We need a replacement exhaust filter element for small oil-sealed rotary vane vacuum pumps, the kind that sit on a lab bench and fog the room when they pump down. The element drops into a filter housing on the pump's outlet, and the housing already exists. Plan on 10,000 a year. The largest pump pushes out 6.8 m3/h at peak and mustn't see more than 100 mbar of back pressure, even with the element wet with oil. I want at least 90% of 0.3 micron droplets caught at any flow, not just the peak. If the element blocks and the relief valve sticks, it has to hold 0.8 bar from inside without bursting.

The housing stands upright with a 60 mm bore. Gas comes up through the seat into the middle of the element, and the cap shuts the top. Seat and cap each have a 24.5 mm centring spigot and a bare metal lip, rounded to R1, on a 37.5 mm circle. The sprung cap presses with 200 N and works with the lips 29 to 31 mm apart. Keep at least 3 mm clear all round, so that oil can run down to the sump. Exhaust reaches 70 C and carries mineral pump oil, water vapour and a trace of solvent. Spares may be stored at freezing point.

A technician will swap it with gloves on, so there should be no wrong way up. We're a small cutting and assembly shop that buys in its filter media. We have no moulding press and no curing oven.

---

**What the housing leaves me**

The housing settles the flow path: up into the bore, outward through the wall, then oil down the outside. It also settles the bore. I take 26 mm over the 24.5 mm spigots, which gives 0.75 mm of play a side. A bore formed 0.5 mm small still has 0.5 mm a side, which is what a seal glued 0.5 mm off centre takes up. A 25 mm bore would have no play left at that size, and such a seal would foul the spigot.

Outside, the 60 mm housing needs 3 mm clear at the worst place. I allow 0.5 mm either way on diameters, and 0.5 mm for the seals sitting off centre on the element. The gap can then shrink by 0.25 mm for size, 1 mm for play on the spigot and 0.5 mm for the offset, or 1.75 mm in all. At 50 mm outside diameter the nominal gap is 5 mm and the worst is 3.25 mm. At 52 mm the worst would be 2.25 mm, which fails. So the element is 50 mm outside and 26 mm inside, with a 12 mm wall.

The lips stand about 30 mm apart when closed. They are bare metal, so the element must bring its own soft faces, and each lip will sink into one by about 0.5 mm. That makes the free length 31 mm.

**A wall that carries itself**

A pleated cartridge would offer more filter area. But pleats can't carry 200 N end to end, so they need a core or cage, and their ends need potting into caps. That means more pieces to buy and a potting step. A thick tube of bonded fibre carries the clamp itself and needs only cutting to length. I choose phenolic-bonded glass fibre, bought cured at 50 x 26 mm. It stands warm oil, and the resin ties the fibres where they cross.

The area is small. Taking 25 mm of open length, with spigots that barely reach past the seals, the bore presents π x 26 x 25 = 2,040 mm2. At 6.8 m3/h, or 1,890 cm3/s, gas enters the wall at 0.93 m/s. Along the bore it runs at 3.6 m/s.

**Where to put the fine fibre**

Coarse fibre alone lets smoke through. Microfibre through the whole wall would choke the pump. I estimate that 0.3 mm of 0.8 micron fibre near the outside loses 19 mbar dry. Loss through a round wall goes with the logarithm of the diameter ratio, so a full wall of it would lose 19 x ln(50/26) / ln(45/44.4), or about 930 mbar.

So the wall has three layers, cured as one:

- a 9.2 mm prefilter of 35 micron fibre at the bore, which stops dirt and large droplets;
- a 0.3 mm coalescer of 0.8 micron fibre, which catches the smoke;
- a 2.5 mm drain layer of 35 micron fibre, which backs the coalescer and carries the merged oil away.

The coalescer sits far out because the gas is slower there: about 0.54 m/s at 44.4 mm. The same layer laid at the bore would lose about 1.7 times as much pressure. A second 0.3 mm would catch more, but it adds about 19 mbar dry and more when wet, which could use up the reserve under 100 mbar.

The lip's circle is 37.5 mm and the coalescer begins at 44.4 mm, so the clamp bears on the prefilter, 3.4 mm inside the fine layer. Over the prefilter's end, 200 N / 1,017 mm2 is 0.20 MPa. Close under the lip it is higher: if the rubber spreads the load over a band 3 mm wide, 200 / (π x 37.5 x 3) gives 0.57 MPa. The order sets no crushing strength yet; it needs one above that, proved under an R1 lip at 80 C.

For a blocked element I take 1 bar rather than 0.8, and let the drain layer bear it alone. The hoop stress is 0.1 x 23.75 / 2.5 = 0.95 MPa. I order the medium to a ring strength of at least 4 MPa, because ordinary bonded fibre may be weaker than that.

**Closing the ends**

A cut end of this tube is all open pores. Gas could enter the prefilter, leave through the end face outside the lip, and never meet the coalescer. A narrow seal under the lip alone would allow exactly that. So each end gets a flat ring over its whole face, 50 x 26 mm, glued with an unbroken film of nitrile-phenolic adhesive. The film soaks about 0.5 mm into the pores, binds the cut fibres and seals the edge of the coalescer. A loose ring would leave a leak path between rubber and rough fibre.

The rings are nitrile, which suits mineral oil, at 50 Shore A. The lip presses with 200 / (π x 37.5) = 1.7 N/mm, and I estimate that an R1 lip sinks about 20% into a 2.5 mm sheet, or 0.5 mm. That takes up ends that are out of parallel by up to 0.3 mm. Thicker rings would cost filter length: at 4 mm each the tube drops from 26 to 23 mm, and its open area falls by 12%.

Both rings are alike and open, so the element fits either way up.

**Making and putting together**

The tube is one cut a piece from a bought length, with a thin diamond wheel. We saw it on the settings for ceramic fibre board, but the medium must be ordered to its own specification. Bore and outside stay as formed, so the only cut fibres end up under adhesive. The dust needs extraction, and the ends are vacuumed and blown clean from the bore before bonding.

The 20,000 rings a year are cut from nitrile sheet with a steel-rule die, both circles in one stroke. That asks for a stock thickness and a web well wider than the sheet is thick; here it is 12 mm against 2.5 mm.

Assembly is a stack on a centring pin, which works because all three bores are equal. One ring goes down, then the tube with both ends coated, then the second ring. The stack is pressed lightly to a length stop until the adhesive sets. Finished elements are sampled for pressure drop and capture, then bagged.

**Check against the brief**

- *Back pressure, 100 mbar wet at 6.8 m3/h:* to be tested. I estimate 26 mbar dry and 60 to 80 mbar wet at 80 C. Lots are accepted at no more than 80 mbar wet, in air of 20 C. Hot gas loses more pressure, so a tube at that limit would lose about 92 mbar at 80 C, and samples need a hot test too.
- *Capture, 90% at 0.3 micron at any flow:* to be tested. I estimate about 99% at peak and 95% at the worst flow, which is about a fifth of peak. A more cautious estimate goes down to 88%, which would miss, so first samples must prove the grade at low flow too. If they fall short, the coalescer must be finer or thicker, and its pressure loss worked out again. The order checks capture only at peak, so the 90% at low flow must be added.
- *0.8 bar from inside:* to be tested. Hoop stress at 1 bar is under a quarter of the ordered strength. That pressure lifts the cap with 0.1 x π/4 x 37.5² = 110 N, against 200 N of clamp. Outside the lip, pressure in the pores pulls on the bond at up to 0.1 MPa, so the burst test must include finished joints.
- *Fit in the housing:* met outside, in length and on the spigots, if diameters keep within 0.5 mm either way, which the order must still state. The gap is 3.25 mm at worst against 3 mm, and 31 mm free length closes to about 30 mm, where 29 to 31 mm is allowed. The smallest bore, 25.5 mm, still lets the 24.5 mm spigots through with a seal 0.5 mm off centre.
- *Warm oil, water vapour and cold storage:* met for tube and rings, for -10 to 80 C: nitrile usually serves from about -30 to 100 C, and cured phenolic stands more heat. The adhesive's grade is still open, so its bond must be tested in oil at 80 C. Harsh solvent in more than traces would attack the nitrile.
- *No wrong way up:* met.
- *10,000 a year without moulding or curing:* met for the tube and rings, which we only saw and die-cut. The adhesive is to be tested: many nitrile-phenolics need heat, so I need a grade that sets cold.

Some weak spots remain. A formed bore at the bottom of its tolerance is 25.5 mm, and a seal glued more than 0.5 mm off centre would then foul the spigot, so finished elements need gauging. The tube is brittle across its diameter. Treating the prefilter as a plain ring, a 100 N pinch gives 0.318 x 100 x 17.6 / (26 x 9.2² / 6) = 1.5 MPa, but 300 N gives about 4.6 MPa, which is more than the 4 MPa I order. That figure must rise above 4.6 MPa, unless gloved grips prove to stay well below 300 N. As the wall loads with dirt, the wet loss climbs; I estimate that it passes 100 mbar with about a fifth of the pores blocked, and the element must be changed before then. Nothing on it shows when, so a change interval has to be worked out, or the housing given a gauge. Vapour goes straight through.

design.py (build123d, millimetres) builds the pieces and their assembly, and ends with product, the parts list, where each made piece names the folder of its shop programs. Its other words: joins: how the copies of a body hold; order: each copy with the way it comes from, and how far; part_of: the larger machine; yearly: how many are made in a year; spec: the ratings, loads, sizes and flows of such a product.

FILE: design.py
"""Oil mist filter element for the exhaust of a rotary vane vacuum pump.

The filter housing clamps the element between two sealing lips and shuts one end. Exhaust enters the bore
and leaves through the pores of the wall, where the mist merges into drops that drain down the outside.
"""
from build123d import *


OUTSIDE_D = 50
BORE_D = 26  # centres on the housing's spigots, which follow no standard
TUBE_L = 26
GASKET_T = 2.5

LENGTH = TUBE_L + 2 * GASKET_T
WALL = (OUTSIDE_D - BORE_D) / 2
AXIS_Z = OUTSIDE_D / 2

PEAK_M3_H = 6.8
BACK_PRESSURE_BAR = 0.1  # the pump's limit; the relief valve belongs to the housing
PROOF_BAR = 1
CLAMP_N = 200  # from the housing's cap
CELSIUS = [-10, 80]

# The wall is three layers cured as one. Coarse fibre at the bore stops dirt and bears the clamp, microfibre
# catches the smoke further out, where the gas is slower, and coarse fibre outside backs it and drains it.
# At peak flow and 80 C it loses about 26 mbar dry and 60 to 80 wet. Of 0.3 micron droplets it catches
# about 99% at peak flow and 95% at the worst, a fifth of that flow.
FINE_T = 0.3
DRAIN_T = 2.5
PREFILTER_T = WALL - FINE_T - DRAIN_T
COARSE = {"fibre_micron": 35, "pores_percent": 85}
FINE = {"fibre_micron": 0.8, "pores_percent": 97}

# Filter medium is bought in cured lengths, to this order; the amber is its binder's own colour.
TUBE_STOCK = {
    "order": f"coalescing tube {OUTSIDE_D} x {BORE_D}, phenolic-bonded glass fibre, formed to size, outside uncut",
    "resin_percent": 30,  # of the mass
    "layers_from_bore": [
        {"layer": "prefilter", "mm": PREFILTER_T, **COARSE},
        {"layer": "coalescer, unbroken all round and from end to end", "mm": FINE_T, **FINE},
        {"layer": "drain", "mm": DRAIN_T, **COARSE},
    ],
    # Each lot is accepted on finished elements, in air of 20 C
    "accept": {"m3_h": PEAK_M3_H, "most_mbar_dry": 22, "most_mbar_wet": 80,
               "least_percent_at_0.3_micron": 99, "least_ring_mpa": 4},
}
TUBE_WORKED_AS = "ceramic fibre board"

# Under the clamp a lip of R0.5 to R1, or with a flat of 1, squeezes the middle of the ring by 18 to 25%
GASKET_SHORE_A = 50
GASKET_MATERIAL = "rubber NBR"
GASKET_STOCK = {"order": f"oil-proof nitrile sheet {GASKET_T} thick, {GASKET_SHORE_A} Shore A"}


def make_filter_tube():
    """Self-supporting coalescing wall, without core or cage."""
    with BuildPart() as tube:
        # The layers, the pores and the flecked grain of the fibre are left to the material
        with BuildSketch():
            Circle(OUTSIDE_D / 2)
            Circle(BORE_D / 2, mode=Mode.SUBTRACT)
        extrude(amount=TUBE_L)
    return tube.part


def make_end_gasket():
    """Flat ring that closes the pores of the tube's end and takes the housing's sealing lip."""
    with BuildPart() as gasket:
        with BuildSketch():
            Circle(OUTSIDE_D / 2)
            Circle(BORE_D / 2, mode=Mode.SUBTRACT)
        extrude(amount=GASKET_T)
    return gasket.part


if __name__ == "__main__":
    tube, gasket = make_filter_tube(), make_end_gasket()
    lying = (-90, 0, 0)
    assembly = Compound(children=[
        Location((0, 0, AXIS_Z), lying) * gasket,  # End gasket-1
        Location((0, GASKET_T, AXIS_Z), lying) * tube,  # Filter tube-1
        Location((0, GASKET_T + TUBE_L, AXIS_Z), lying) * gasket,  # End gasket-2
    ])

product = {
    "name": "Oil mist filter element",
    "part_of": "exhaust filter housing of a rotary vane vacuum pump",
    "yearly": 10000,
    "pieces": {
        "Filter tube": {"folder": "filter_tube", "stock": TUBE_STOCK, "material": TUBE_WORKED_AS, "finish": "#e0922e fibre"},
        "End gasket": {"folder": "end_gasket", "stock": GASKET_STOCK, "material": GASKET_MATERIAL, "finish": "black rubber"},
    },
    # An unbroken film of nitrile-phenolic adhesive soaks 0.5 into each end of the tube, where it binds the cut
    # fibres and seals the edge of the microfibre. It is given no thickness
    "joins": [["End gasket-1", "Filter tube-1", "glue"], ["End gasket-2", "Filter tube-1", "glue"]],
    # Stacked upright over a centring pin, and pressed lightly until the adhesive has set.
    "order": [
        {"put": ["End gasket-1"]},
        {"put": ["Filter tube-1"], "from": [0, 1, 0], "travel": LENGTH},
        {"put": ["End gasket-2"], "from": [0, 1, 0], "travel": LENGTH},
    ],
    "spec": {
        "size": [OUTSIDE_D, LENGTH, OUTSIDE_D],
        "grams": 20,
        "mates": [
            ["End gasket-1", "flat face for the seat's lip", [0, 0, AXIS_Z], [0, -1, 0]],
            ["End gasket-2", "flat face for the cap's lip", [0, LENGTH, AXIS_Z], [0, 1, 0]],
        ],
        "wetted": ["Filter tube-1", "End gasket-1", "End gasket-2"],
        "meets": ["air", "water vapour", "mineral oil"],
        "bar": BACK_PRESSURE_BAR,
        "range_c": CELSIUS,
        "celsius": CELSIUS,
        # Into the bore, whose far end the housing shuts, and out through the pores of a wall that is drawn solid
        "flows": [{"of": "air with oil mist", "bar": BACK_PRESSURE_BAR,
                   "in": [0, GASKET_T, AXIS_Z], "out": [0, LENGTH / 2, OUTSIDE_D + 1]}],
        "loads": [
            {"in": "Filter tube-1", "bar": PROOF_BAR},
            # The cap's lip presses along a circle, and the seat's lip bears it at the other gasket
            {"on": "End gasket-2", "newtons": CLAMP_N, "way": [0, -1, 0]},
        ],
    },
}
